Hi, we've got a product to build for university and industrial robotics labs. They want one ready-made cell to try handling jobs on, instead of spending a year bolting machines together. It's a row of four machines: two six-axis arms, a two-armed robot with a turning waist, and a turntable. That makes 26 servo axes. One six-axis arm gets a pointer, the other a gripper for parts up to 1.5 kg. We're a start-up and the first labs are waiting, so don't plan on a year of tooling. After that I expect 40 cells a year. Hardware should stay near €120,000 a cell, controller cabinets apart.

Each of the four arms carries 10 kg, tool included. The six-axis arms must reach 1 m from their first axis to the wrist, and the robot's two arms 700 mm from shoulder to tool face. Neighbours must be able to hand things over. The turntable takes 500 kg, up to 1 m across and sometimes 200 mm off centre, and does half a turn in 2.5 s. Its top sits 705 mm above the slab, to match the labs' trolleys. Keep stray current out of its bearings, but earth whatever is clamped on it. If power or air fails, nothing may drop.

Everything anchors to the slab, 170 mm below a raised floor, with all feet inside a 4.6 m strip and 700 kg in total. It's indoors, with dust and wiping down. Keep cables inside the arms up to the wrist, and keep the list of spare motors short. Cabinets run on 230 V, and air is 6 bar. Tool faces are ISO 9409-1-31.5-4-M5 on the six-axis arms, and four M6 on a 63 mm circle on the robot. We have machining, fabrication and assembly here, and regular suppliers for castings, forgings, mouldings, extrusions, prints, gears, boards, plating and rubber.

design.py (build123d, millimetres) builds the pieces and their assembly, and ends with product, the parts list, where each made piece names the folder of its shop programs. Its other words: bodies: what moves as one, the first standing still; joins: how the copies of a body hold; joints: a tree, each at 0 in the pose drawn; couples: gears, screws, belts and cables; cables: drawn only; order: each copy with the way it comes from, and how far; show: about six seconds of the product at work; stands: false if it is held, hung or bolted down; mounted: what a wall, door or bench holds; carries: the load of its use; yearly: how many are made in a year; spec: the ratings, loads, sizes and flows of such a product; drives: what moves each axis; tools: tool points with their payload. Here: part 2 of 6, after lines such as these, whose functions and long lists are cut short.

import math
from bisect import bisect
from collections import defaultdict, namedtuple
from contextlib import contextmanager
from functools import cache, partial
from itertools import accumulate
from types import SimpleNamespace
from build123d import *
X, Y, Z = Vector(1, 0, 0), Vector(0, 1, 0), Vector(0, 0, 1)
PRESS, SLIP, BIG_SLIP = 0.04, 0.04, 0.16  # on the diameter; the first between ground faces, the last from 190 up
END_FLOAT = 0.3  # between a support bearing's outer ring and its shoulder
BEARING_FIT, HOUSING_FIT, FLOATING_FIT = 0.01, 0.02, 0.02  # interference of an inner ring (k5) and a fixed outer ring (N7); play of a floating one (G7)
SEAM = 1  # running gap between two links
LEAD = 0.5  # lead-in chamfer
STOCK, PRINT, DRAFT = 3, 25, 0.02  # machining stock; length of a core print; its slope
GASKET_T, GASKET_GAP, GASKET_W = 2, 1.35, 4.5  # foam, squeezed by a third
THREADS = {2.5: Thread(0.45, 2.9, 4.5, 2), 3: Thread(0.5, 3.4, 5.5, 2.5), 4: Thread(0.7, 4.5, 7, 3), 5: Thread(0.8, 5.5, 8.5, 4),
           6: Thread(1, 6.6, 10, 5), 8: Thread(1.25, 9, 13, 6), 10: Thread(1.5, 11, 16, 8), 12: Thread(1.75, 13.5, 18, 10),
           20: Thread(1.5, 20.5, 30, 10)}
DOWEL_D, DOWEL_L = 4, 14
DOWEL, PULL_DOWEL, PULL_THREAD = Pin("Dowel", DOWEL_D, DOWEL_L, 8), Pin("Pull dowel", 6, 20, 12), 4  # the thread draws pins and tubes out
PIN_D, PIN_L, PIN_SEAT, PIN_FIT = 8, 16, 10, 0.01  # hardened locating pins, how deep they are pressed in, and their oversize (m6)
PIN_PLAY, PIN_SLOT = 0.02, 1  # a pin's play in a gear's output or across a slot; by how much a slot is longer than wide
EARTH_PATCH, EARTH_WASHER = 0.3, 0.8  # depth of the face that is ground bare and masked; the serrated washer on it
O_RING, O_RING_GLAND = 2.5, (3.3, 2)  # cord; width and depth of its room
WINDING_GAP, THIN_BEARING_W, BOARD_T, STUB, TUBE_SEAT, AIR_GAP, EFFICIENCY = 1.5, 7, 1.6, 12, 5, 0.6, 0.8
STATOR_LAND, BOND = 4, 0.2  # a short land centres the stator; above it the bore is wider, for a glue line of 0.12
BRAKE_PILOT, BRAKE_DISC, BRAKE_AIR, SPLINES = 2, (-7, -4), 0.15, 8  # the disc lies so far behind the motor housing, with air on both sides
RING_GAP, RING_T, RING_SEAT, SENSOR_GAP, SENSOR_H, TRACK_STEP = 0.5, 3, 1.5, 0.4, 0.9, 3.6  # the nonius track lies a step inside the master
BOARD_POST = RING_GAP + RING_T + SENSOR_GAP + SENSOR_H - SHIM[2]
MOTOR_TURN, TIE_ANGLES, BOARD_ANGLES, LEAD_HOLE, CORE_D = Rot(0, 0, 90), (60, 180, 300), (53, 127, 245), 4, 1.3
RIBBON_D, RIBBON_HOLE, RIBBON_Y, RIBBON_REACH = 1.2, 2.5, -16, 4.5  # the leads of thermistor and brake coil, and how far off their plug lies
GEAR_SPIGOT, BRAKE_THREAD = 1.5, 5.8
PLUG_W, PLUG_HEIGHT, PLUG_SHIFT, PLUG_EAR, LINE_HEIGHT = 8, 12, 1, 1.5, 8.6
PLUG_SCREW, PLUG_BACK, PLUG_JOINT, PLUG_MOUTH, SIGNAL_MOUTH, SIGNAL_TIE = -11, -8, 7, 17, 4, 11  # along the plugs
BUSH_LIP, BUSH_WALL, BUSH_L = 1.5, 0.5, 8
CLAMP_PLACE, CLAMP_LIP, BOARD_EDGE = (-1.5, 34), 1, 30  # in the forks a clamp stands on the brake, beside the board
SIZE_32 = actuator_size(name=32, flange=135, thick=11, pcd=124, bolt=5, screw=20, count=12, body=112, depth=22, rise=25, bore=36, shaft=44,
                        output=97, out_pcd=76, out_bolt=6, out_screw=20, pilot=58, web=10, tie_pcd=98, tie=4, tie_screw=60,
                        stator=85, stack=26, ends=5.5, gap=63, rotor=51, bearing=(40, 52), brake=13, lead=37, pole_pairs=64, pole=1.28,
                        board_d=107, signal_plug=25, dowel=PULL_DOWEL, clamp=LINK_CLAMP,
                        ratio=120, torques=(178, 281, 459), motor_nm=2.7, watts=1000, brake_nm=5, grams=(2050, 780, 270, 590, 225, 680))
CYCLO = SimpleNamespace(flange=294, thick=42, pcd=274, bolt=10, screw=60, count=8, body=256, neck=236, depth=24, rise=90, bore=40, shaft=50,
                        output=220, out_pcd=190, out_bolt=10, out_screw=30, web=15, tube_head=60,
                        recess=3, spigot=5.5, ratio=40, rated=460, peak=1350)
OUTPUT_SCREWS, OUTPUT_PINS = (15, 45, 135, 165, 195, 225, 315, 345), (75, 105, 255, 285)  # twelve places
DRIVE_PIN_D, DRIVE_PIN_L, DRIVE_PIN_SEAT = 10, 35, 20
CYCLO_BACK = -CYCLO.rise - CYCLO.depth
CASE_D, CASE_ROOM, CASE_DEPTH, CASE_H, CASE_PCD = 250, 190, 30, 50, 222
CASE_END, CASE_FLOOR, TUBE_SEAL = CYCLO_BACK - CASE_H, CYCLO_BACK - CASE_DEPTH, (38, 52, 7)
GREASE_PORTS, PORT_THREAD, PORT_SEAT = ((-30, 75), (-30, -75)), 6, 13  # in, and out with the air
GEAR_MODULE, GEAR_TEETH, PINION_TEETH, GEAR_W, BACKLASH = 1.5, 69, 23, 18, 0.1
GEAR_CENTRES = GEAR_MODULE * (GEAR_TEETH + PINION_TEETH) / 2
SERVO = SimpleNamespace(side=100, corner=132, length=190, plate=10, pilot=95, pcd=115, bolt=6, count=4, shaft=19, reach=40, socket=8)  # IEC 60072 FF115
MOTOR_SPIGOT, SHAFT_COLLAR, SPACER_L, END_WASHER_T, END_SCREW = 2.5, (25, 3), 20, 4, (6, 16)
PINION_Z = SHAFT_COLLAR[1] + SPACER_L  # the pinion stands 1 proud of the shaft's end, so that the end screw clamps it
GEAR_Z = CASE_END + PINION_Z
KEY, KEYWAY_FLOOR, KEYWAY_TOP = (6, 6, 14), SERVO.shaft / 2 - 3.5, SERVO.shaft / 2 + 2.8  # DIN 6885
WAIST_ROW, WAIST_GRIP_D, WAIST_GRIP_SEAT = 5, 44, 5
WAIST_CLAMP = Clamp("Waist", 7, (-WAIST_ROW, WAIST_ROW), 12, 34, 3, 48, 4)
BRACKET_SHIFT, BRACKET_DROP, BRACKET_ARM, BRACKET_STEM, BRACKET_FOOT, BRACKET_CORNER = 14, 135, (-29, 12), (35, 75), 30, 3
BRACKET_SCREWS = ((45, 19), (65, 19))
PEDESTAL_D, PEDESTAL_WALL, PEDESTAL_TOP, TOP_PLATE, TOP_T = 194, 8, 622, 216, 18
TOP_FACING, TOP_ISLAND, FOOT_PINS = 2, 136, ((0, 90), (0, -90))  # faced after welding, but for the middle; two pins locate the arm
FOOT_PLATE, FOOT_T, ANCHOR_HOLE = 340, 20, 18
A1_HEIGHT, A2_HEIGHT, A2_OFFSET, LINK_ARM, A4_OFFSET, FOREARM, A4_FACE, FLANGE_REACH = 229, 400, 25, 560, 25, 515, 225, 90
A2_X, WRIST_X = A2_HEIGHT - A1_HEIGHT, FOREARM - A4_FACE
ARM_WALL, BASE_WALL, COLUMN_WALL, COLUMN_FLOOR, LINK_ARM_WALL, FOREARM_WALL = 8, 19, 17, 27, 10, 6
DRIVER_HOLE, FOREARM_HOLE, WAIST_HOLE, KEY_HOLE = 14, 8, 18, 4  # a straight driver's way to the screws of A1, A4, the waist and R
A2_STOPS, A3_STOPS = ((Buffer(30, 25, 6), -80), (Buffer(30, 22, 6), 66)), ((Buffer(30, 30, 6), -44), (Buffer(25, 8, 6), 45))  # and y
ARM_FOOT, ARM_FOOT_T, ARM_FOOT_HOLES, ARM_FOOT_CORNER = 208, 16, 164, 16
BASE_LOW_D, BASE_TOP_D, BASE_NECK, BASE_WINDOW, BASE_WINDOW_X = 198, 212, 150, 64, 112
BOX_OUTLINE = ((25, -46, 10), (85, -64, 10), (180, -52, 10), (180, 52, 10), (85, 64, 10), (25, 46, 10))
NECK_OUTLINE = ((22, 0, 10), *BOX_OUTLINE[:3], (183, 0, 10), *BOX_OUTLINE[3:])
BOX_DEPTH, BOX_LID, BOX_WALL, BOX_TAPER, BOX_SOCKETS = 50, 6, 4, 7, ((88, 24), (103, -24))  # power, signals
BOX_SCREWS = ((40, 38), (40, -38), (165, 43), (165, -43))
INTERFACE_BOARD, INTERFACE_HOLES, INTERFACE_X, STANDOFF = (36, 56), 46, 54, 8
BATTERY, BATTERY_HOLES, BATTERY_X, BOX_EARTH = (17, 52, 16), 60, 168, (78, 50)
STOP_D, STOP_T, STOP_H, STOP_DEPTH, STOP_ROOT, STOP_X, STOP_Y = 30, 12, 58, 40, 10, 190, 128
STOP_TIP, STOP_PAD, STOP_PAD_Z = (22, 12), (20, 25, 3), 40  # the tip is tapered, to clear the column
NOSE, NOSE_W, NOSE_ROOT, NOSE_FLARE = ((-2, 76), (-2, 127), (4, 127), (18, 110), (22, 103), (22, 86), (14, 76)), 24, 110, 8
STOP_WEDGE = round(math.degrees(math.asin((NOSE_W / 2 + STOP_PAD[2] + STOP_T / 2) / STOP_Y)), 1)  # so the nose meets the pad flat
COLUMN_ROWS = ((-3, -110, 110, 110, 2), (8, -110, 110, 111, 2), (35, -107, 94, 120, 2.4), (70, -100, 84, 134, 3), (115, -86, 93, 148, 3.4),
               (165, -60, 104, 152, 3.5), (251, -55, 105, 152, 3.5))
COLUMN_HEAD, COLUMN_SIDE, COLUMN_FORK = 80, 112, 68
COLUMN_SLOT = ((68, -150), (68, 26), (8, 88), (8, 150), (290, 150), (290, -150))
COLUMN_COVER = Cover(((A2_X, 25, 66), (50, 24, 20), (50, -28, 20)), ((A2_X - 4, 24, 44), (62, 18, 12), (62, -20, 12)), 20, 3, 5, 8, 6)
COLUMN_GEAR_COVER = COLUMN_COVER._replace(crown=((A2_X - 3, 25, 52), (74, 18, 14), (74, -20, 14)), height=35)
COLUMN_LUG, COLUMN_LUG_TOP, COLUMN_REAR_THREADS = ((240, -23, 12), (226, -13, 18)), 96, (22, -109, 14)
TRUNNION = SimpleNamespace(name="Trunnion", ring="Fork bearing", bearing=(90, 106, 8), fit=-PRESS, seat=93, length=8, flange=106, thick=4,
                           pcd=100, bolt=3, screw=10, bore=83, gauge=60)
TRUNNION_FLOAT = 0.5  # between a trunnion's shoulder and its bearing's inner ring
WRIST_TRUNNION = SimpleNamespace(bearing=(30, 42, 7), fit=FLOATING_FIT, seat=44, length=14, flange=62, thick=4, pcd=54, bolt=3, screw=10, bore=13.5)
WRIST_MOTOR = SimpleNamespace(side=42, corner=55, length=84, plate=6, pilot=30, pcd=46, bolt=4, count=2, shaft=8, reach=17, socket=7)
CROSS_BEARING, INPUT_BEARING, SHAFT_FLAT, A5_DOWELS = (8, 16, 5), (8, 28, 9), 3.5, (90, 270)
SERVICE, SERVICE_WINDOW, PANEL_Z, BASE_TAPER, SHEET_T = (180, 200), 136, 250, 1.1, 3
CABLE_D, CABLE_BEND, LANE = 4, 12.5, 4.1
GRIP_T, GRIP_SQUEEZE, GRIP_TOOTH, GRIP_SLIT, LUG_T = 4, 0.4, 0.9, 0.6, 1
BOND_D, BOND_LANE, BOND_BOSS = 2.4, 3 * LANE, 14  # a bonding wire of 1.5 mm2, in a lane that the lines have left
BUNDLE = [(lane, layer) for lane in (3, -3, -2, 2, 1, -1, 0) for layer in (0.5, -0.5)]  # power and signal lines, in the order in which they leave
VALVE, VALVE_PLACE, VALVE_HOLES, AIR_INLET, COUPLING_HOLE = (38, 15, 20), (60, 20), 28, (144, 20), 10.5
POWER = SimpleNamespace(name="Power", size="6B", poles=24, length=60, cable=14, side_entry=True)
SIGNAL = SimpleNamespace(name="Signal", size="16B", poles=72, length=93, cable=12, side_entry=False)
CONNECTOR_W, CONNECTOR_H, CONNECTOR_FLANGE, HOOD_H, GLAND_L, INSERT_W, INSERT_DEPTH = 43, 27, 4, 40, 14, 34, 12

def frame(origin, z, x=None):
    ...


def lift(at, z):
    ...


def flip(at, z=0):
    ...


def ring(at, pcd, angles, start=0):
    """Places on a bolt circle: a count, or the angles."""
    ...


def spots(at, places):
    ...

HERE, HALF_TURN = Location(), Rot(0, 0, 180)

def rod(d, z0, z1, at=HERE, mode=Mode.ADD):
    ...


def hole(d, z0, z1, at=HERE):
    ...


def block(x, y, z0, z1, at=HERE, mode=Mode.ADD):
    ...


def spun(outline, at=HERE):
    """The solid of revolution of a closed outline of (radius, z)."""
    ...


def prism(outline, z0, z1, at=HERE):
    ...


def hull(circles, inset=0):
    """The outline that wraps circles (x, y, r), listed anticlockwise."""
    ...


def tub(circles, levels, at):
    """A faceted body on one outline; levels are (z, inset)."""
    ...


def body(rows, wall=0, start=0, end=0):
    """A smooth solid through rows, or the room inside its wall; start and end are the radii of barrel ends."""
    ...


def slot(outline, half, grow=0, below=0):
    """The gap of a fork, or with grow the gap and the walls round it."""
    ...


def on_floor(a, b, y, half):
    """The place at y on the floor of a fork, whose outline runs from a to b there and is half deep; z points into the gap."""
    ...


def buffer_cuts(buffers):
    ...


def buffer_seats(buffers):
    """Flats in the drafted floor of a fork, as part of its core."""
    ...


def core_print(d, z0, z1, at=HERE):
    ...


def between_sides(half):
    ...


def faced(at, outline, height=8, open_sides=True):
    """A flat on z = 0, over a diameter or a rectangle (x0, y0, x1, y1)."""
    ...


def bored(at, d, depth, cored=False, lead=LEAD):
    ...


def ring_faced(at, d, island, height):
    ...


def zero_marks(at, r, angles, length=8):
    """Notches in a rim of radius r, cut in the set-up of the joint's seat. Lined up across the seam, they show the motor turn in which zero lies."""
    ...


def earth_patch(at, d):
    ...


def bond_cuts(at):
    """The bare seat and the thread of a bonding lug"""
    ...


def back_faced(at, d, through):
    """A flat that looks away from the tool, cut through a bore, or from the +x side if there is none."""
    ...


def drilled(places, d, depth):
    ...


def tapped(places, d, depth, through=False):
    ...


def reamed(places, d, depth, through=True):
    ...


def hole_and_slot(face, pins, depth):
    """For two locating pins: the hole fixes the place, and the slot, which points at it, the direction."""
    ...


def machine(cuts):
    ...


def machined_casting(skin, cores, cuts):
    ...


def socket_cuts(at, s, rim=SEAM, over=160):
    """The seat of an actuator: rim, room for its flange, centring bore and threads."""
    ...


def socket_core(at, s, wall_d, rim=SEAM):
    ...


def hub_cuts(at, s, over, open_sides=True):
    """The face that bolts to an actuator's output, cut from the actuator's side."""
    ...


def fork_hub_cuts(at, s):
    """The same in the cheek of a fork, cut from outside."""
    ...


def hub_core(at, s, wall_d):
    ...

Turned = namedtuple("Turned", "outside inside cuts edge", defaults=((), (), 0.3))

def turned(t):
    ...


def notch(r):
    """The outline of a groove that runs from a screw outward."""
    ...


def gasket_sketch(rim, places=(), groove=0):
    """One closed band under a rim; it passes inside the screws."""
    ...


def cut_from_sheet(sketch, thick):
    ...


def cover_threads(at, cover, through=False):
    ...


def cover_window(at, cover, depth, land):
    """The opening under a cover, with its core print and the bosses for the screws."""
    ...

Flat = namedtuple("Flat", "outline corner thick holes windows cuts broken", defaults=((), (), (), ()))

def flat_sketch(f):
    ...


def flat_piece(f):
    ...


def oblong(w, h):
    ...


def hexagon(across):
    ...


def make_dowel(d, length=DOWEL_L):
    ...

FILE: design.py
def make_pull_dowel():
    with BuildPart() as pin:
        add(make_dowel(PULL_DOWEL.d - PIN_PLAY, PULL_DOWEL.length))
        hole(PULL_THREAD, PULL_DOWEL.length - 6, PULL_DOWEL.length)
    return pin.part


def make_earth_lug(d, wire):
    """Crimped ring terminal for a screw of size d; the wire leaves along +x."""
    barrel = frame((d + 3, 0, wire / 2 + 1.2), X)
    with BuildPart() as lug:
        rod(2 * d, 0, LUG_T)
        block(10, wire + 1, 0, LUG_T, Pos(d + 2, 0))
        rod(wire + 2, 0, wire + 5, barrel)
        hole(wire + 0.1, 1, wire + 5, barrel)
        hole(d + 0.4, 0, LUG_T)
    return lug.part


def make_serrated_washer(d):
    with BuildPart() as washer:
        rod(2 * d, 0, EARTH_WASHER)
        hole(d + 0.3, 0, EARTH_WASHER)
        block(d / 2, d / 10, 0, EARTH_WASHER, ring(HERE, 2 * d, 12), Mode.SUBTRACT)
    return washer.part


def make_blanking_plug(d, length):
    r, ribs = d / 2, range(-length, 0, 2)
    with BuildPart() as plug:
        add(spun([(0, -length), *(p for z in ribs for p in ((0.93 * r, z), (1.1 * r, z + 1.4))), (0.93 * r, 0), (0, 0)]))
    return plug.part


def make_buffer(b):
    """A rubber buffer with a rounded head, bonded to a threaded stud."""
    with BuildPart() as buffer:
        rod(b.d, 0, b.high)
        fillet(buffer.edges().sort_by(Axis.Z)[-1], 0.4 * b.high)
        rod(b.bolt, -2 * b.bolt, 0)
    return buffer.part


def make_o_ring(inside):
    with BuildPart() as seal:
        Torus((inside + O_RING) / 2, O_RING / 2)
    return seal.part


def make_grease_plug():
    with BuildPart() as plug:
        rod(PORT_THREAD, -6, 0)
        rod(PORT_SEAT - 1, 0, 2)
        add(prism(hexagon(3), -1, 2), mode=Mode.SUBTRACT)
    return plug.part


def make_grease_nipple():
    with BuildPart() as nipple:
        rod(PORT_THREAD, -6, 0)
        add(prism(hexagon(7), 0, 3))
        add(spun([(0, 3), (2.9, 3), (2.2, 6), (3.25, 7.5), (2, 10), (0, 10)]))
        hole(1.5, -6, 10)
    return nipple.part


def make_bulkhead_socket(c):
    """The housing of a rectangular industrial connector, with its insert and locking lever."""
    with BuildPart() as socket:
        block(c.length + 20, CONNECTOR_W, 0, CONNECTOR_FLANGE)
        block(c.length, CONNECTOR_W, 0, CONNECTOR_H)
        block(c.length - 14, INSERT_W, -INSERT_DEPTH, 0)
        block(c.length - 14, INSERT_W, CONNECTOR_H - 10, CONNECTOR_H, mode=Mode.SUBTRACT)
        block(2, 14, CONNECTOR_H - 14, CONNECTOR_H + 9, ring(HERE, c.length + 2, 2))  # the lever's cheeks
        hole(THREADS[4].clear, 0, CONNECTOR_FLANGE, connector_screws(c))
    return socket.part


def connector_screws(c, at=HERE):
    return spots(at, oblong(c.length + 10, 32))


def connector_window(c):
    return c.length - 11, INSERT_W + 2


def gland(c):
    """Where the cable leaves the hood: at its side or its top."""
    return frame((-c.length / 2, 0, CONNECTOR_H + 24), -X) if c.side_entry else Pos(0, 0, CONNECTOR_H + HOOD_H)


def make_hood(c):
    with BuildPart() as hood:
        block(c.length - 0.1, CONNECTOR_W, CONNECTOR_H, CONNECTOR_H + HOOD_H)
        fillet(hood.edges().filter_by(Axis.Z) + hood.edges().group_by(Axis.Z)[-1], 3)
        block(c.length - 14.2, INSERT_W - 0.2, CONNECTOR_H - 9.8, CONNECTOR_H)
        add(prism(hexagon(c.cable + 8), -1, 8, gland(c)))
        rod(c.cable + 6, 8, GLAND_L, gland(c))
    return hood.part


def make_sleeve(inside, outside, z0, z1):
    with BuildPart() as sleeve:
        rod(outside, z0, z1)
        hole(inside, z0, z1)
    return sleeve.part


def make_bearing_ring(bore, outside, width, outer):
    """The row of balls is a ridge on the inner ring, which runs in the outer ring's groove"""
    race, balls = (bore + share * (outside - bore) for share in (0.32, 0.68))
    with BuildPart() as part:
        if outer:
            rod(outside, 0, width)
            hole(race + 0.1, 0, width)
            hole(balls + 0.1, width / 4 - 0.05, 3 * width / 4 + 0.05)
        else:
            rod(race, 0, width)
            rod(balls, width / 4, 3 * width / 4)
            hole(bore, 0, width)
    return part.part


def make_standoff():
    with BuildPart() as standoff:
        add(prism(hexagon(5.5), 0, STANDOFF))
        rod(3, -5, 0)
        hole(3, STANDOFF - 6, STANDOFF)
    return standoff.part


def make_socket():
    """M23 panel socket with an M20 x 1.5 shank."""
    with BuildPart() as socket:
        add(prism(hexagon(27), 0, 4))
        rod(20, -11, 0)
        rod(23, 4, 18)
        hole(17, 8, 18)
        block(3, 2, 8, 18, Pos(8, 0))  # key
    return socket.part


def make_panel_nut(d):
    with BuildPart() as nut:
        add(prism(hexagon(d + 4), 0, 4))
        hole(d, 0, 4)
    return nut.part


def make_air_coupling():
    with BuildPart() as coupling:
        add(prism(hexagon(14), 0, 5))
        rod(10, -16, 14)
        hole(CABLE_D + 0.1, -16, 14)
    return coupling.part


EXHAUST_PORT = frame((0, -VALVE[1] / 2, 8), -Y)


def make_solenoid_valve():
    with BuildPart() as valve:
        block(*VALVE[:2], 0, VALVE[2])
        hole(THREADS[3].clear, 0, 7, ring(HERE, VALVE_HOLES, 2))
        hole(6, 7, VALVE[2], ring(HERE, VALVE_HOLES, 2))
        hole(CABLE_D + 0.1, VALVE[2] - 8, VALVE[2], spots(HERE, [(x, 0) for x in (-8, 0, 8)]))  # supply and the two outlets
        hole(CABLE_D + 0.1, -5, 0, EXHAUST_PORT)
    return valve.part


def make_cable_plug():
    with BuildPart() as plug:
        add(spun([(0, 8), (14, 8), (14, 26), (12, 28), (12, 44), (8, 52), (0, 52)]))
        hole(23, 8, 18)
    return plug.part


def make_air_fitting():
    with BuildPart() as fitting:
        rod(5, -4, 0)
        add(prism(hexagon(10), 0, 5))
        rod(9.5, 5, 15)
        hole(4, 6, 15)
        hole(2, -4, 6)
    return fitting.part


# ======== Hollow actuator

def output_top(s):
    return -s.rise + 2.3


def make_gear_housing(s):
    """A narrow ring centres the motor housing; inside it the rotor shaft and the end winding stand 1.5 clear."""
    with BuildPart() as housing:
        add(turned(Turned([(s.stator + BOND - SLIP, s.back - GEAR_SPIGOT, s.back), (s.body - SLIP, s.back, -s.rise),
                           (s.flange, -s.rise, s.thick - s.rise), (s.body, s.thick - s.rise, -SEAM)], edge=LEAD)))
        hole(s.stator - 3, s.back - GEAR_SPIGOT, s.back)
        hole(THREADS[s.bolt].clear, -s.rise, 0, ring(HERE, s.pcd, s.count, s.half_pitch))
        hole(s.output + 0.2, output_top(s) - 0.1, 0)
        hole(s.shaft + 0.2, s.back - 2, 0)
        hole(s.tie, s.back, s.back + 2 * s.tie, ring(MOTOR_TURN, s.tie_pcd, TIE_ANGLES))
    return housing.part


def make_gear_output(s):
    with BuildPart() as output:
        rod(s.output, output_top(s), 0)
        hole(s.shaft + 0.2, -s.rise, 0)
        hole(s.pilot - 3, -TUBE_SEAT, 0)
        hole(s.out_bolt, s.web - s.out_screw - 2, 0, ring(HERE, s.out_pcd, s.count))
        hole(s.dowel.d, -s.dowel.seat, 0, ring(HERE, s.out_pcd, [s.half_pitch]))
    return output.part


def make_wave_generator(s):
    return make_sleeve(s.bore, s.shaft, s.back - WINDING_GAP - STUB, -TUBE_SEAT - 1)


def motor_housing(s):
    """Its spigot, turned in one chucking with the outside, centres the brake and with it the encoder board.
    The bearing is bonded against its shoulder, and locates the rotor."""
    rear, shoulder, land = flip(HERE, s.rear), s.rear + 1, s.stack_end + STATOR_LAND
    return Turned([(s.gap - SLIP, s.rear - BRAKE_PILOT, s.rear), (s.body - 1, s.rear, s.back)],
                  [(s.bearing[1] - 3, s.rear - BRAKE_PILOT, shoulder), (s.bearing[1] + SLIP, shoulder, s.wall), (s.stator - 2, s.wall, s.stack_end),
                   (s.stator, s.stack_end, land), ((s.stator, s.stator + BOND), land, land + 1), (s.stator + BOND, land + 1, s.back)],
                  drilled(ring(rear, s.tie_pcd, TIE_ANGLES), THREADS[s.tie].clear + 0.1, s.back - s.rear)
                  + drilled(ring(rear, 2 * s.lead, [0]), LEAD_HOLE, s.wall - s.rear)
                  + drilled([rear * Pos(s.ribbon, RIBBON_Y)], RIBBON_HOLE, s.wall - s.rear))


def make_motor_housing(s):
    return turned(motor_housing(s))


def rotor_shaft(s):
    """The wave generator's stub is pressed in until the housings meet, and stays 1 off the floor of its bore."""
    front, end = s.back - WINDING_GAP, s.brake_end - RING_GAP - RING_SEAT
    return Turned([(s.brake_seat - 1 - SLIP, end, s.brake_end + 1), (s.brake_seat + PRESS, s.brake_end + 1, s.rear + 1),
                   (s.bearing[0] + BEARING_FIT, s.rear + 1, s.wall),
                   (s.bearing[0] + 2.5, s.wall, s.stack_end - 1), (s.rotor - SLIP, s.stack_end - 1, s.stack_top), (s.rotor + 4, s.stack_top, front)],
                  [(s.bore, end, front - STUB - 1), (s.shaft - PRESS, front - STUB - 1, front)])


def make_rotor_shaft(s):
    return turned(rotor_shaft(s))


def cable_tube(s):
    """Lines the spinning bore; its head centres the next link on the output. Three screws jack the largest out again, which frees A2 in its fork."""
    jacks = tapped(ring(Pos(0, 0, s.web - 1), s.pilot - 10, 3), PULL_THREAD, s.web - 1 + TUBE_SEAT, True) if s.dowel is PULL_DOWEL else ()
    return Turned([(s.bore - 1, s.tail + BUSH_LIP, -TUBE_SEAT), (s.pilot - 3 - SLIP, -TUBE_SEAT, 0), (s.pilot - SLIP, 0, s.web - 1)],
                  [(s.bore - 4, s.tail + BUSH_LIP, s.web - 1)], jacks, LEAD)


def make_cable_tube(s):
    return turned(cable_tube(s))


def make_cable_bush(bore, lip):
    """Its round lip keeps the lines off the tube's turning edge."""
    with BuildPart() as bush:
        rod(lip, 0, BUSH_LIP)
        rod(bore, 0, BUSH_L)
        hole(bore - 2 * BUSH_WALL, 0, BUSH_L)
        fillet(bush.edges().group_by(Axis.Z)[0].sort_by(SortBy.RADIUS)[0], BUSH_LIP)
    return bush.part


def line_seats(lanes, rows):
    """Slots that two layers of lines fill from end to end. Each line has a round seat, so that the layers can't nest; a slit lets them in."""
    line = CABLE_D - GRIP_SQUEEZE
    with BuildSketch() as seats:
        with Locations(*[(lane * LANE, row) for lane in lanes for row in rows]):
            SlotOverall(LANE + line, line, rotation=90)
        with Locations(*[(min(lanes) * LANE - 1, row) for row in rows]):
            Rectangle((len(lanes) - 1) * LANE + 2, LANE + line - 2 * GRIP_TOOTH, align=(Align.MIN, Align.CENTER))
            Rectangle(WAIST_GRIP_D, GRIP_SLIT, align=(Align.MIN, Align.CENTER))
    return seats.sketch


def cable_grip_sketch(grip):
    """Pushed into a tube's head, it closes on the lines."""
    with BuildSketch() as sketch:
        Circle(grip.d / 2 + GRIP_SQUEEZE)
        add(line_seats({lane for lane, _ in BUNDLE[-grip.lines:]}, grip.rows), mode=Mode.SUBTRACT)
        if grip.bond:
            with Locations((BOND_LANE, 0)):
                Circle((BOND_D - GRIP_SQUEEZE) / 2, mode=Mode.SUBTRACT)
    return sketch.sketch


def make_cable_grip(grip):
    return cut_from_sheet(cable_grip_sketch(grip), GRIP_T)


def clamp_roof(c):
    return c.high + max(c.rows) + 5


def clamp_screws(c, at=HERE):
    return ring(at, c.pitch, 2)


def clamp_insert_sketch(c):
    """A little wider than its pocket, and a little higher than the room under its bridge, which the screws draw down on it."""
    with BuildSketch() as sketch:
        with Locations((0, -c.high)):
            RectangleRounded(c.span + GRIP_SQUEEZE, clamp_roof(c) + GRIP_SLIT, 1, align=(Align.CENTER, Align.MIN))
        add(line_seats([k - (c.lanes - 1) / 2 for k in range(c.lanes)], c.rows), mode=Mode.SUBTRACT)
    return sketch.sketch


def make_clamp_insert(c):
    return cut_from_sheet(clamp_insert_sketch(c), GRIP_T)


def make_clamp_bridge(c):
    """The lines run along y; lips on both sides keep the insert in."""
    width, roof = 2 * c.bolt + 1, clamp_roof(c)
    with BuildPart() as bridge:
        with BuildSketch():
            SlotCenterToCenter(c.pitch, width)
        extrude(amount=2 * c.bolt)
        block(c.span + 2 * c.wall, width, 0, roof + c.wall)
        fillet(bridge.edges().filter_by(Axis.Y).group_by(Axis.Z)[-1], c.wall)
        block(c.span, GRIP_T, 0, roof, mode=Mode.SUBTRACT)
        block(c.span - 2 * CLAMP_LIP, width, 0, roof, mode=Mode.SUBTRACT)
        hole(THREADS[c.bolt].clear, 0, 2 * c.bolt, clamp_screws(c))
    return bridge.part


def make_stator(s):
    with BuildPart() as stator:
        rod(s.stator - 5, s.stack_end - s.ends, s.stack_top + s.ends)  # end windings, potted under 1 mm of epoxy, which insulates them from the housing
        chamfer(stator.edges().filter_by(GeomType.CIRCLE), 1)
        hole(s.gap + 2, s.wall, s.back)
        rod(s.stator - SLIP, s.stack_end, s.stack_top)
        hole(s.gap, s.wall, s.back)
    return stator.part


def make_rotor(s):
    return make_sleeve(s.rotor, s.gap - 2 * AIR_GAP, s.stack_end, s.stack_top)


def tie_seat(s):
    return s.back + 1.5 * s.tie - s.tie_screw


def brake_face(s):
    return flip(HERE, s.brake_end)


def plug_seat(s):
    return brake_face(s) * Pos(s.lead, 0)


def plug_screw(s):
    return plug_seat(s) * Pos(PLUG_SHIFT, PLUG_SCREW)


def earth_seat(s):
    return brake_face(s) * Pos(3, -s.lead - 3)


def clamp_seat(s):
    return brake_face(s) * Pos(*CLAMP_PLACE)


def bond_seat(s):
    """Where no clamp stands, one of its threads can take a bonding lug."""
    return clamp_screws(s.clamp, clamp_seat(s))[0] * Rot(0, 0, 150)


def brake_threads(s):
    return [plug_screw(s), earth_seat(s), *(clamp_screws(s.clamp, clamp_seat(s)) if s.clamp else [])]


def board_posts(s, at=HERE):
    return ring(flip(at, s.post), s.board_pcd, BOARD_ANGLES)


def make_brake(s):
    """Magnet body with its sprung armature, and the counter plate; the disc is pinched between the two."""
    with BuildPart() as brake:
        rod(s.body - 1, s.brake_end, s.rear)
        hole(s.brake_seat + 2, s.brake_end, s.rear)
        hole(s.gap, s.rear - BRAKE_PILOT - 0.3, s.rear)
        hole(s.brake_seat + 7, s.rear + BRAKE_DISC[0] - 0.6, s.rear)
        hole(s.gap, s.rear + BRAKE_DISC[0] - BRAKE_AIR, s.rear + BRAKE_DISC[1] + BRAKE_AIR)
        hole(THREADS[s.tie].clear, s.brake_end, s.rear, ring(HERE, s.tie_pcd, TIE_ANGLES))
        block(12, THREADS[s.tie].head + 1, s.brake_end, tie_seat(s), ring(HERE, s.tie_pcd + 4, TIE_ANGLES), Mode.SUBTRACT)
        hole(LEAD_HOLE, s.brake_end, s.rear, Pos(s.lead, 0))
        hole(RIBBON_HOLE, -s.brake, 0, brake_face(s) * Pos(s.ribbon, RIBBON_Y))
        rod(5.5, -BOARD_POST, 0, board_posts(s))
        hole(2.5, -BRAKE_THREAD, 0, brake_threads(s) + board_posts(s))
    return brake.part


def spline(s, play, z0, z1, mode=Mode.ADD):
    rod(s.brake_seat + 3.5 + play, z0, z1, mode=mode)
    block(2 + play, 3 + play, z0, z1, ring(HERE, s.brake_seat + 3.5, SPLINES), mode)


def make_brake_hub(s):
    with BuildPart() as hub:
        spline(s, 0, s.rear + BRAKE_DISC[0], s.rear + BRAKE_DISC[1] + 1)
        rod(s.brake_seat + 3.5, s.rear + BRAKE_DISC[1], s.rear + 1)  # it holds the bearing's inner ring
        hole(s.brake_seat, s.rear + BRAKE_DISC[0], s.rear + 1)
    return hub.part


def make_brake_disc(s):
    """Slides on the hub's splines, so that no spring force reaches the rotor's bearing."""
    low, high = (s.rear + z for z in BRAKE_DISC)
    with BuildPart() as disc:
        rod(s.gap - 1.5, low, high)
        spline(s, 0.06, low, high, Mode.SUBTRACT)
    return disc.part


def make_magnet_ring(s):
    """A steel cup, which seats on the shaft's end and screens the brake's field, with two multipole tracks on the face toward the board."""
    back = s.brake_end - RING_GAP
    with BuildPart() as disc:
        rod(round(s.track + 3), back - RING_T, back)
        hole(s.brake_seat - 1, back - RING_SEAT, back)
        hole(s.bore + 1, back - RING_T, back)
    return disc.part


def make_encoder_board(s):
    with BuildPart() as board:
        rod(s.board_d, 0, BOARD_T)
        hole(s.bore + 0.5, 0, BOARD_T)
        block(s.body, s.body, 0, BOARD_T, Pos(s.lead - PLUG_W / 2 + s.body / 2, 0), Mode.SUBTRACT)  # the motor plug lies here
        add(prism(notch(RIBBON_HOLE), 0, BOARD_T, Pos(s.ribbon, RIBBON_Y)), mode=Mode.SUBTRACT)
        if s.clamp:
            block(s.body, s.body, 0, BOARD_T, Pos(0, BOARD_EDGE + s.body / 2), Mode.SUBTRACT)
        hole(2.7, 0, BOARD_T, ring(HERE, s.board_pcd, BOARD_ANGLES))
        hole(1.5, 0, BOARD_T, ring(Pos(s.signal, SIGNAL_TIE), CABLE_D + 1.5, 2))  # the signal line is laced down here, ahead of its plug
    return board.part


def make_motor_plug():
    """An angled socket over the lead's hole, and the latched plug in it, which stands clear of the board for two fingers."""
    middle = lambda y0, y1: Pos(PLUG_SHIFT, (y0 + y1) / 2)
    with BuildPart() as plug:
        block(PLUG_W, PLUG_JOINT - PLUG_BACK, 0, PLUG_HEIGHT, middle(PLUG_BACK, PLUG_JOINT))
        block(PLUG_W - 1, PLUG_MOUTH - PLUG_JOINT, PLUG_HEIGHT - 7.5, PLUG_HEIGHT - 0.5, middle(PLUG_JOINT, PLUG_MOUTH))
        block(3, 10, PLUG_HEIGHT - 1, PLUG_HEIGHT + 1.5, middle(PLUG_JOINT, PLUG_JOINT + 4))  # latch
        rod(LEAD_HOLE - 0.1, -4, 0)
        block(6, 6, 0, PLUG_EAR, Pos(PLUG_SHIFT, PLUG_SCREW))
        hole(THREADS[2.5].clear, 0, PLUG_EAR, Pos(PLUG_SHIFT, PLUG_SCREW))
    return plug.part


# ======== Geared drive of the waist and the turntable

def make_cyclo_housing():
    s = CYCLO
    with BuildPart() as housing:
        add(turned(Turned([(CASE_ROOM - BIG_SLIP, CYCLO_BACK - s.spigot, CYCLO_BACK), (s.body - BIG_SLIP, CYCLO_BACK, -s.rise),
                           (s.flange, -s.rise, s.thick - s.rise),
                           (s.neck, s.thick - s.rise, -14)], edge=1)))
        hole(THREADS[s.bolt].clear, -s.rise, 0, ring(HERE, s.pcd, s.count, 22.5))
        hole(s.output + 0.2, -50.1, 0)
        hole(s.shaft + 0.2, CYCLO_BACK, 0)
        hole(CASE_ROOM - 16, CYCLO_BACK - s.spigot, CYCLO_BACK)
        hole(8, CYCLO_BACK, CYCLO_BACK + 16, ring(HERE, CASE_PCD, 4, 45))
    return housing.part


def make_cyclo_output():
    s = CYCLO
    with BuildPart() as output:
        add(turned(Turned([(s.output - BIG_SLIP, -50, 0)], [(s.shaft + 0.2, -50, -8), (s.tube_head, -8, 0)], edge=LEAD)))
        hole(s.out_bolt, -18, 0, ring(HERE, s.out_pcd, OUTPUT_SCREWS))
        hole(DRIVE_PIN_D, -DRIVE_PIN_SEAT, 0, ring(HERE, s.out_pcd, OUTPUT_PINS))
    return output.part


def make_cyclo_input():
    return make_sleeve(CYCLO.bore, CYCLO.shaft, GEAR_Z, -10)


KEY_AT = frame((KEYWAY_FLOOR, 0, PINION_Z + 1 + KEY[2] / 2), X, Z)
SEAL_SEAT = CASE_FLOOR - TUBE_SEAL[2] - LEAD
SERVO_AT = Pos(GEAR_CENTRES, 0, CASE_END) * Rot(0, 0, -90)
CENTRE_BORE = TUBE_SEAL[0] - 4.5
CENTRE_TUBE = Turned([((TUBE_SEAL[0] - 2, TUBE_SEAL[0]), CASE_END, CASE_END + 3), (TUBE_SEAL[0], CASE_END + 3, -8),
                      (CYCLO.tube_head - SLIP, -8, 0)],
                     [(CENTRE_BORE, CASE_END, -9), ((CENTRE_BORE, CENTRE_BORE + 4), -9, -WAIST_GRIP_SEAT), (WAIST_GRIP_D, -WAIST_GRIP_SEAT, 0)], edge=LEAD)
PINION_SPACER = Turned([(SHAFT_COLLAR[0], 0, SPACER_L)], [(SERVO.shaft + 0.1, 0, SPACER_L)])
END_WASHER = Turned([(SHAFT_COLLAR[0], 0, END_WASHER_T)], (), drilled([Pos(0, 0, END_WASHER_T)], THREADS[END_SCREW[0]].clear, END_WASHER_T))
BRACKET_AT = frame((-BRACKET_SHIFT, WAIST_CLAMP.high, CASE_END - BRACKET_DROP), Y, -X)
BRACKET_HOLES = [frame((x, BRACKET_DROP - SHEET_T, z), -Y) for x, z in BRACKET_SCREWS]
BRACKET_THREADS = tapped(clamp_screws(WAIST_CLAMP, flip(HERE)), WAIST_CLAMP.bolt, SHEET_T, True)
CASE_GLAND, MOTOR_RECESS = CYCLO_BACK - O_RING_GLAND[1], MOTOR_SPIGOT + O_RING_GLAND[1]  # O-rings seal the reducer and the motor to the case
CASE_PORTS = spots(flip(HERE, CASE_END), GREASE_PORTS)
GEAR_CASE = Turned([(CASE_D, CASE_END, CYCLO_BACK)],
                   [(TUBE_SEAL[0] + 1, CASE_END, SEAL_SEAT), (TUBE_SEAL[1], SEAL_SEAT, CASE_FLOOR), (CASE_ROOM, CASE_FLOOR, CASE_GLAND),
                    (CASE_ROOM + 2 * O_RING_GLAND[0], CASE_GLAND, CYCLO_BACK)],
                   bored(flip(SERVO_AT), SERVO.pilot, MOTOR_RECESS) + bored(flip(SERVO_AT, MOTOR_RECESS), 40, CASE_H - CASE_DEPTH - MOTOR_RECESS + 1)
                   + tapped(ring(flip(SERVO_AT), SERVO.pcd, 4, 45), SERVO.bolt, 12) + tapped(CASE_PORTS, PORT_THREAD, CASE_H - CASE_DEPTH, True)
                   + tapped([BRACKET_AT * lift(at, -SHEET_T) for at in BRACKET_HOLES], 5, 11)
                   + drilled(ring(flip(HERE, CASE_END), CASE_PCD, 4, 45), THREADS[8].clear, CASE_H), LEAD)


def make_centre_tube():
    return turned(CENTRE_TUBE)


def make_gear_case():
    return turned(GEAR_CASE)


def make_pinion_spacer():
    return turned(PINION_SPACER)


def make_end_washer():
    return turned(END_WASHER)


def bracket_blank(length):
    """The stem, so long, with the arm that carries the clamp."""
    (tip, half), (near, far) = BRACKET_ARM, BRACKET_STEM
    return Flat([(tip, -half), (far, -half), (far, length), (near, length), (near, half), (tip, half)], BRACKET_CORNER, SHEET_T)


def make_clamp_bracket():
    """Hangs by its bent foot under the waist's gear case"""
    (near, far), knee = BRACKET_STEM, BRACKET_DROP - 2 * SHEET_T
    with BuildPart() as bracket:
        extrude(flat_sketch(bracket_blank(BRACKET_DROP)), amount=SHEET_T, dir=Z)
        split(bisect_by=Plane.XZ.offset(-knee))
        with BuildSketch(Plane.YZ.offset(near)):
            with Locations((knee, 2 * SHEET_T)):
                Circle(2 * SHEET_T)
                Circle(SHEET_T, mode=Mode.SUBTRACT)
                Rectangle(2 * SHEET_T, 2 * SHEET_T, align=(Align.MIN, Align.MAX), mode=Mode.INTERSECT)
            with Locations((BRACKET_DROP, BRACKET_FOOT)):
                Rectangle(SHEET_T, BRACKET_FOOT - 2 * SHEET_T, align=Align.MAX)
        extrude(amount=far - near)
        fillet(bracket.edges().filter_by(Axis.Y).group_by(Axis.Z)[-1], BRACKET_CORNER)
        machine(drilled(BRACKET_HOLES, THREADS[5].clear, SHEET_T) + BRACKET_THREADS)
    return bracket.part


def make_tube_seal():
    inside, outside, width = TUBE_SEAL[0] / 2, TUBE_SEAL[1] / 2, TUBE_SEAL[2]
    with BuildPart() as seal:  # its lip is drawn as it sits on the tube
        add(spun([(inside + 2, 0), (outside, 0), (outside, width), (outside - 2, width), (outside - 2, 2), (inside + 3.5, 2),
                  (inside + 3, 6), (inside + 1, 6), (inside, 5)]))
    return seal.part


def gear_blank(teeth, bore):
    return Turned([(GEAR_MODULE * (teeth + 2), 0, GEAR_W)], [(bore, 0, GEAR_W)])


def spur_gear(teeth, bore):
    """Involute teeth of 20 degrees, with a tooth on +x"""
    pitch = GEAR_MODULE * teeth / 2
    base, root, tip = pitch * math.cos(math.radians(20)), pitch - 1.25 * GEAR_MODULE, pitch + GEAR_MODULE + 0.2
    unrolled = lambda r: math.tan(a := math.acos(min(base / r, 1))) - a
    half_gap = lambda r: (math.pi * GEAR_MODULE / 2 + BACKLASH) / (2 * pitch) + unrolled(r) - unrolled(pitch)
    flank = [(r * math.cos(half_gap(r)), r * math.sin(half_gap(r))) for r in (root + (tip - root) * k / 6 for k in range(7))]
    other = [(x, -y) for x, y in flank]
    gap = Wire([Edge.make_spline([Vector(p) for p in flank]), Edge.make_line(flank[-1], other[-1]),
                Edge.make_spline([Vector(p) for p in other[::-1]]), Edge.make_line(other[0], flank[0])])
    with BuildPart() as gear:
        add(turned(gear_blank(teeth, bore)))
        add([prism(gap, -1, GEAR_W + 1, at) for at in ring(HERE, 0, teeth, 180 / teeth)], mode=Mode.SUBTRACT)
    return gear.part


def make_centre_gear():
    return spur_gear(GEAR_TEETH, CYCLO.shaft - PRESS)


def make_pinion():
    with BuildPart() as pinion:
        add(spur_gear(PINION_TEETH, SERVO.shaft + SLIP))
        block(KEYWAY_TOP, KEY[0], 0, GEAR_W, Pos(KEYWAY_TOP / 2, 0), Mode.SUBTRACT)
    return pinion.part


def make_key():
    with BuildPart() as key:
        with BuildSketch():
            SlotOverall(KEY[2], KEY[0])
        extrude(amount=KEY[1])
    return key.part


def motor_sockets(m):
    """Where the power and the signal line enter a cased servo motor."""
    return [frame((-m.side / 2 - m.socket / 2, -6, -m.length + 22 + side * m.side / 9), -Y) for side in (1, -1)]


def make_servo_case(m):
    """A cased servo motor with brake and feedback; z = 0 is its flange"""
    places = ring(HERE, m.pcd, m.count, 45)
    with BuildPart() as case:
        block(m.side, m.side, -m.length, 0)
        rod(m.corner, -m.length, 0, mode=Mode.INTERSECT)
        block(5 * m.bolt, m.side, -m.length, -m.plate, ring(HERE, m.pcd + 3 * m.bolt, 4, 45), Mode.SUBTRACT)
        rod(m.pilot - SLIP, 0, MOTOR_SPIGOT)
        block(2 * m.socket, 12, -m.side / 5, m.side / 5, Pos(-m.side / 2, 0, 22 - m.length))  # sockets
        hole(m.bolt if m is WRIST_MOTOR else THREADS[m.bolt].clear, -m.plate, 0, places)
        hole((SHAFT_COLLAR[0] if m is SERVO else m.shaft) + 0.1, -30, 3)
    return case.part


def flatted_shaft(d, z0, z1, flat_from, flat_to):
    with BuildPart() as shaft:
        rod(d - 0.02, z0, z1)
        block(2, d, flat_from, flat_to, Pos(SHAFT_FLAT + 1, 0), Mode.SUBTRACT)
    return shaft.part

def make_servo_shaft():
    with BuildPart() as shaft:
        add(turned(Turned([(SHAFT_COLLAR[0], -29.9, SHAFT_COLLAR[1]), (SERVO.shaft, SHAFT_COLLAR[1], SERVO.reach)])))
        hole(END_SCREW[0], SERVO.reach - END_SCREW[1], SERVO.reach)  # centre thread, DIN 332 D
        add(make_key().moved(KEY_AT), mode=Mode.SUBTRACT)
    return shaft.part


def make_wrist_motor_shaft():
    return flatted_shaft(WRIST_MOTOR.shaft, -29.9, WRIST_MOTOR.reach, 3, WRIST_MOTOR.reach)


def make_battery_pack():
    with BuildPart() as pack:
        block(*BATTERY[:2], 0, BATTERY[2])
        block(9, BATTERY_HOLES + 8, 0, 2)
        hole(THREADS[3].clear, 0, 2, ring(HERE, BATTERY_HOLES, 2, 90))
    return pack.part


def make_interface_board():
    with BuildPart() as board:
        block(*INTERFACE_BOARD, 0, BOARD_T)
        hole(3.2, 0, BOARD_T, ring(HERE, INTERFACE_HOLES, 2, 90))
    return board.part


# ======== Six-axis arm: pedestal and base

PEDESTAL_LENGTH = PEDESTAL_TOP - TOP_T - FOOT_T
FOOT_TOP = Pos(0, 0, FOOT_T)
PEDESTAL_ANCHORS = drilled(spots(FOOT_TOP, oblong(FOOT_PLATE - 60, FOOT_PLATE - 60)), ANCHOR_HOLE, FOOT_T)
PEDESTAL_FOOT = Flat(oblong(FOOT_PLATE, FOOT_PLATE), 25, FOOT_T, [(0, 0, 60)], cuts=PEDESTAL_ANCHORS, broken=[FOOT_TOP])
HEAD_FACE = Pos(0, 0, TOP_T)
HEAD_CLAMPS = drilled(ring(lift(HEAD_FACE, TOP_FACING), 96, 4), THREADS[6].clear, TOP_T + TOP_FACING)
HEAD_SEAT = ring_faced(HEAD_FACE, 296, TOP_ISLAND, TOP_FACING + 1) + reamed(spots(HEAD_FACE, FOOT_PINS), PIN_D, PIN_SEAT, False)
HEAD_THREADS = tapped(spots(HEAD_FACE, oblong(ARM_FOOT_HOLES, ARM_FOOT_HOLES)), 10, TOP_T, True)
PEDESTAL_HEAD = Flat(oblong(TOP_PLATE, TOP_PLATE), 20, TOP_T + TOP_FACING, [(0, 0, 60)], cuts=HEAD_CLAMPS + HEAD_SEAT + HEAD_THREADS,
                     broken=[flip(HERE), HEAD_FACE])


def make_pedestal_foot():
    return flat_piece(PEDESTAL_FOOT)


def make_pedestal_tube():
    return make_sleeve(PEDESTAL_D - 2 * PEDESTAL_WALL, PEDESTAL_D, 0, PEDESTAL_LENGTH)


def make_pedestal_head():
    return flat_piece(PEDESTAL_HEAD)


A1_SOCKET, BASE_UNDERSIDE, BOX_AT = frame((A1_HEIGHT, 0, 0), X, -Y), frame((0, 0, 0), -X), frame((0, -BASE_NECK, 0), -Y)
STOP_AT = frame((STOP_X, -STOP_Y, 0), X, -Y)
BASE_BOARD_AT, BASE_BATTERY_AT, BASE_EARTH_AT = BOX_AT * Pos(INTERFACE_X, 0), BOX_AT * Pos(BATTERY_X, 0), BOX_AT * Pos(*BOX_EARTH, -EARTH_PATCH)
ARM_BASE_HOLES = drilled(spots(lift(BASE_UNDERSIDE, 5), oblong(ARM_FOOT_HOLES, ARM_FOOT_HOLES)), THREADS[10].clear, ARM_FOOT_T + 8)
ARM_BASE_CUTS = (socket_cuts(A1_SOCKET, SIZE_32, over=BASE_TOP_D + 6) + faced(STOP_AT, 38, 6, False) + bored(STOP_AT, STOP_D, STOP_DEPTH)
                 + zero_marks(lift(A1_SOCKET, -SEAM), BASE_TOP_D / 2, (90, 270))
                 + faced(BASE_UNDERSIDE, (-108, -108, 108, 108)) + hole_and_slot(BASE_UNDERSIDE, FOOT_PINS, PIN_L - PIN_SEAT + 1)
                 + [cut for at in ring(lift(BASE_UNDERSIDE, -ARM_FOOT_T), 292, 4, 45) for cut in back_faced(at, 80, 0)])
BOX_THREADS = tapped([*spots(BOX_AT, BOX_SCREWS), BASE_EARTH_AT], 4, 10, True) + tapped(ring(BASE_BOARD_AT, INTERFACE_HOLES, 2, 90)
        + ring(BASE_BATTERY_AT, BATTERY_HOLES, 2, 90), 3, 10, True)


def base_neck(inset, end):
    slim = [(x, y * 0.8, r) for x, y, r in NECK_OUTLINE]
    return Solid.make_loft([hull(slim, inset).moved(lift(BOX_AT, -95)), hull(NECK_OUTLINE, inset).moved(lift(BOX_AT, end))], ruled=True)


def arm_base_skin():
    half, high = ARM_FOOT / 2, ARM_FOOT_T + 1
    with BuildPart() as skin:
        with BuildSketch(Plane.YZ.offset(-STOCK - 1)):  # foot, with draft from the parting
            Polygon(*[(side * y, side * z) for side in (1, -1)
                      for y, z in ((half - 1, ARM_FOOT_CORNER - half), (half + 1, 0), (half - 1, half - ARM_FOOT_CORNER),
                                                                           (half - ARM_FOOT_CORNER, half), (ARM_FOOT_CORNER - half, half))],
                    align=None)
        extrude(amount=high + 7)
        add(prism([(-1.5, -half - 1), (high, -half - 1), (high + 2.5, 0), (high, half + 1), (-1.5, half + 1), (-3.5, 0)],
                  -120, 120, frame((0, 0, 0), Y)), mode=Mode.INTERSECT)
        rod(180, -1, STOCK + 1, BASE_UNDERSIDE)  # a flat ring, on which the casting stands for its first cut
        add(spun([(0, 10), (BASE_LOW_D / 2 + 3, 10), (BASE_LOW_D / 2 + 3, 20), (BASE_LOW_D / 2, 26), (BASE_TOP_D / 2, A1_HEIGHT - 12),
                  (BASE_TOP_D / 2, A1_HEIGHT + 2), (0, A1_HEIGHT + 2)],
                 frame((0, 0, 0), X)))
        add(base_neck(-1.5, STOCK))
    return skin.part


def arm_base_cores():
    with BuildPart() as core:
        add(spun([(0, -PRINT), (95, -PRINT), (90.05, -STOCK - 1), (75, -STOCK - 1), (75, 14), (BASE_LOW_D / 2 - BASE_WALL, 24),
                  (BASE_TOP_D / 2 - BASE_WALL - 1, A1_HEIGHT - 12), (0, A1_HEIGHT - 12)], frame((0, 0, 0), X)))
        add(base_neck(ARM_WALL - 1.5, -10))
        hole(STOP_D + 22, -STOP_DEPTH - 5, 0, STOP_AT)
        rod(BASE_WINDOW, -12, 2, BOX_AT * Pos(BASE_WINDOW_X, 0))
        add(tub(NECK_OUTLINE, [(0, -0.5), (STOCK + 1, -8), (PRINT, -8)], BOX_AT))  # this print moulds the box's seat without draft
        socket_core(A1_SOCKET, SIZE_32, BASE_TOP_D - BASE_WALL)
    return [core.part]


def make_arm_base():
    return machined_casting(arm_base_skin(), arm_base_cores(), ARM_BASE_CUTS + ARM_BASE_HOLES + earth_patch(BASE_EARTH_AT, 4) + BOX_THREADS)


BOX_TOP = Pos(0, 0, BOX_DEPTH)
BOX_CONNECTORS = list(zip((POWER, SIGNAL), spots(BOX_TOP, BOX_SOCKETS)))
BOX_FACE, BOX_HOLES = (10, -80, 195, 80), drilled(spots(BOX_TOP, BOX_SCREWS), THREADS[4].clear, BOX_DEPTH)
BOX_CUTS = (faced(flip(HERE), BOX_FACE, 3) + faced(BOX_TOP, BOX_FACE) + drilled(spots(BOX_TOP, [AIR_INLET]), COUPLING_HOLE, BOX_LID)
            + [cut for c, at in BOX_CONNECTORS for cut in tapped(connector_screws(c, at), 4, BOX_LID, True)])


def box_shell(inset, height):
    top = [(x + (100 - x) * BOX_TAPER / 100, y - math.copysign(BOX_TAPER, y), r) for x, y, r in BOX_OUTLINE]
    return Solid.make_loft([hull(BOX_OUTLINE, inset).moved(Pos(0, 0, GASKET_GAP)), hull(top, inset).moved(Pos(0, 0, height))], ruled=True)


def connector_box_skin():
    """It stands on the ends of its four screw bosses, which set the gasket's squeeze."""
    with BuildPart() as skin:
        add(box_shell(0, BOX_DEPTH + 2))
        add([spun([(0, -2), (5, -2), (5.5, 2), (0, 2)], at) for at in spots(HERE, BOX_SCREWS)])
    return skin.part


def connector_box_cores():
    with BuildPart() as core:
        add(box_shell(BOX_WALL, BOX_DEPTH - BOX_LID))
        add([prism(hull(((x, y, 6), (x, 2 * y, 6))), 0, BOX_DEPTH) for x, y in BOX_SCREWS], mode=Mode.SUBTRACT)
        core_print(BASE_WINDOW, -2, PRINT, flip(Pos(BASE_WINDOW_X, 0)))
        for c, at in BOX_CONNECTORS:
            length, width = connector_window(c)
            add(prism(hull([(x, y, 2) for x, y in oblong(length - 4, width - 4)]), -BOX_LID - 1, 2, at))
    return [core.part]


def make_connector_box():
    return machined_casting(connector_box_skin(), connector_box_cores(), BOX_CUTS + BOX_HOLES)


def make_box_gasket():
    return cut_from_sheet(gasket_sketch(BOX_OUTLINE), GASKET_T)


STOP_FLATS = [Rot(0, 0, side * STOP_WEDGE) * frame((0, side * STOP_T / 2, 0), Y * side, Z) for side in (1, -1)]
STOP_ROOTS = [cut for side in (1, -1) for cut in bored(Rot(0, 0, side * STOP_WEDGE) * frame((STOP_D / 2, side * (STOP_T / 2 + STOP_ROOT + 0.1), 0), X),
                                                      2 * STOP_ROOT, STOP_D, lead=0)]
STOP_FACES = [cut for at in STOP_FLATS for cut in faced(at, (0, -28, STOP_H + 4, 28), STOP_D / 2, False)]
STOP_BLOCK = Turned([(STOP_D - SLIP, -STOP_DEPTH, STOP_H - STOP_TIP[1]), ((STOP_D - SLIP, STOP_TIP[0]), STOP_H - STOP_TIP[1], STOP_H)], (),
                    STOP_ROOTS + STOP_FACES, 1)


def make_stop_block():
    return turned(STOP_BLOCK)


def make_stop_pad():
    with BuildPart() as pad:
        block(*STOP_PAD[:2], 0, STOP_PAD[2])
    return pad.part


# ======== Six-axis arm: rotating column

def trunnion(t):
    """Slides into the inner ring of a fork's support bearing and floats there, since the gear's own bearing locates the joint.
    Its shoulder keeps the bearing in its seat when the warm link lets go of the outer ring. z = 0 is the cheek's inner face"""
    tip, shoulder, top = -SEAM - t.bearing[2], TRUNNION_FLOAT - SEAM, t.length + t.thick
    return Turned([(t.bearing[0] - FLOATING_FIT, tip, shoulder), (t.seat - SLIP, shoulder, t.length), (t.flange, t.length, top)], [(t.bore, tip, top)],
                  drilled(ring(Pos(0, 0, top), t.pcd, 4, 45), THREADS[t.bolt].clear, t.thick))


def wrist_trunnion():
    """Carries the wrist's support bearing outside, and the cross shaft's bearings inside"""
    t, seat, width = WRIST_TRUNNION, CROSS_BEARING[1] - HOUSING_FIT / 2, CROSS_BEARING[2]
    tip, top = -SEAM - t.bearing[2], t.length + t.thick
    return Turned([(t.bearing[0] + BEARING_FIT, tip, -SEAM), (t.bearing[0] + 3.5, -SEAM, 0), (t.seat - SLIP, 0, t.length), (t.flange, t.length, top)],
                  [(seat, tip, tip + width), (t.bore, tip + width, top - width), (seat, top - width, top)],
                  drilled(ring(Pos(0, 0, top), t.pcd, 4, 45), THREADS[t.bolt].clear, t.thick))


def make_trunnion(t):
    return turned(trunnion(t))


def make_wrist_trunnion():
    return turned(wrist_trunnion())


def trunnion_cuts(at, t, sunk_by=8):
    seat = lift(at, t.length)
    return (faced(seat, t.flange + 1, sunk_by, False) + bored(seat, t.seat, t.length + 1, cored=True)
            + tapped(ring(seat, t.pcd, 4, 45), t.bolt, t.length, True))


def bearing_seat_cuts(at, t):
    """In A2 and A3 the outer ring is pressed in to its shoulder (P7); in the wrist it slides in and floats (G7)."""
    _, outside, width = t.bearing
    return (bored(lift(at, -SEAM), outside + t.fit, width + END_FLOAT * (t.fit > 0), cored=True)
            + bored(lift(at, -SEAM - width), outside - 3, 3, cored=True, lead=0))


def bearing_seat_core(at, t):
    """The core print in a support bearing's seat, and the boss for its shoulder."""
    _, outside, width = t.bearing
    hole(outside + 10, -SEAM - width - 2.5, 0, at)
    core_print(outside - 3 - 2 * STOCK, -14, PRINT, at)


def sides(half):
    """The two side faces of a link; y is the link's on the first and reversed on the second."""
    return Pos(0, 0, half), flip(HERE, -half)


def mirrored(cover):
    turn = lambda circles: tuple((x, -y, r) for x, y, r in (circles[0], *circles[:0:-1]))
    return cover._replace(rim=turn(cover.rim), crown=turn(cover.crown))


A1_HUB, A2_HUB, A2_TRUNNION = frame((0, 0, 0), X), Pos(A2_X, A2_OFFSET, COLUMN_FORK), flip(Pos(A2_X, A2_OFFSET), -COLUMN_FORK)
A1_SCREWS = ring(A1_HUB, SIZE_32.out_pcd, SIZE_32.count)
COLUMN_COVERS = list(zip(sides(COLUMN_SIDE), (COLUMN_GEAR_COVER, mirrored(COLUMN_COVER))))
COLUMN_BOND_AT = Pos(108, -16, 83) * HALF_TURN
A2_BUFFERS = [(b, on_floor(*COLUMN_SLOT[k:k + 2], y, COLUMN_FORK)) for k, (b, y) in enumerate(A2_STOPS)]
COLUMN_CUTS = (hub_cuts(A1_HUB, SIZE_32, 256)
               + [cut for at, cover in COLUMN_COVERS for cut in faced(at, (0, -110, 255, 110)) + cover_threads(at, cover)]
               + fork_hub_cuts(A2_HUB, SIZE_32) + trunnion_cuts(A2_TRUNNION, TRUNNION, COLUMN_SIDE - COLUMN_FORK - TRUNNION.length) + bond_cuts(COLUMN_BOND_AT)
               + zero_marks(flip(A1_HUB), COLUMN_ROWS[0][3], (90, 270), 6) + reamed([A2_TRUNNION * Pos(-TRUNNION.gauge, 0, 12)], DOWEL_D, 12)
               + tapped([Pos(*COLUMN_LUG[0][:2], COLUMN_LUG_TOP)], 10, 16))
# The two threads at the back take a cam for a narrower range of A1
COLUMN_HOLES = buffer_cuts(A2_BUFFERS) + tapped([frame((*COLUMN_REAR_THREADS[:2], side * COLUMN_REAR_THREADS[2]), -Y) for side in (1, -1)], 5, 9)


def column_floor(y):
    """The height of the fork's floor."""
    (top, knee), (low, front) = COLUMN_SLOT[1:3]
    return top - max(y - knee, 0) * (top - low) / (front - knee)


def column_nose():
    """Meets the A1 stop; its flanks flare into the rim."""
    half, (_, back), (_, tip) = NOSE_W / 2, *NOSE[:2]
    flank = [(back - 1, half + NOSE_FLARE), (NOSE_ROOT - NOSE_FLARE, half + NOSE_FLARE), (NOSE_ROOT, half), (tip + 1, half)]
    with BuildPart() as nose:
        with BuildSketch(Plane.YZ) as plan:
            Polygon(*[(y, -z) for y, z in flank], *flank[::-1], align=None)
            fillet(plan.vertices().filter_by_position(Axis.X, back, tip), NOSE_FLARE)
        extrude(amount=COLUMN_FLOOR, both=True)
        add(prism(NOSE, -NOSE_W, NOSE_W), mode=Mode.INTERSECT)
    return nose.part


def column_skin():
    with BuildPart() as skin:
        add(body(COLUMN_ROWS, end=COLUMN_HEAD))
        between_sides(COLUMN_SIDE + STOCK)
        add(column_nose())
        add(tub(COLUMN_LUG, [(COLUMN_FORK - 4, -1.5), (COLUMN_LUG_TOP, 0)], HERE))  # for a lifting eye
    return skin.part


def fork_core(outline, half, hub, s, buffers, below=0):
    """The gap of a fork, which leaves a pad of stock where the actuator's output seats."""
    with BuildPart() as core:
        add(slot(outline, half + 0.5, below=below))
        hole(s.output - 1, -2, 1, hub)
        buffer_seats(buffers)
    return core.part


def column_cores():
    with BuildPart() as core:
        add(body(COLUMN_ROWS, COLUMN_WALL, end=COLUMN_HEAD))
        between_sides(COLUMN_SIDE - ARM_WALL)
        add(slot(COLUMN_SLOT, COLUMN_FORK + 4, ARM_WALL), mode=Mode.SUBTRACT)
        hub_core(A1_HUB, SIZE_32, 240)
        add(spun([(50, 0), (125, 0), (125, COLUMN_FLOOR), (62, COLUMN_FLOOR), (50, SIZE_32.web)], A1_HUB), mode=Mode.SUBTRACT)
        rod(DRIVER_HOLE, 30, 72, A1_SCREWS)  # the driver's way to the A1 screws
        for at, cover in COLUMN_COVERS:
            cover_window(at, cover, ARM_WALL + 2, 12)
        rod(SIZE_32.pilot - 2 * STOCK, -4, 16, A2_HUB)
        rod(TRUNNION.seat - 2 * STOCK, -4, 16, A2_TRUNNION)
        hole(BOND_BOSS, -10, STOCK, COLUMN_BOND_AT)
    return [core.part, fork_core(COLUMN_SLOT, COLUMN_FORK, A2_HUB, SIZE_32, A2_BUFFERS).cut(column_nose())]
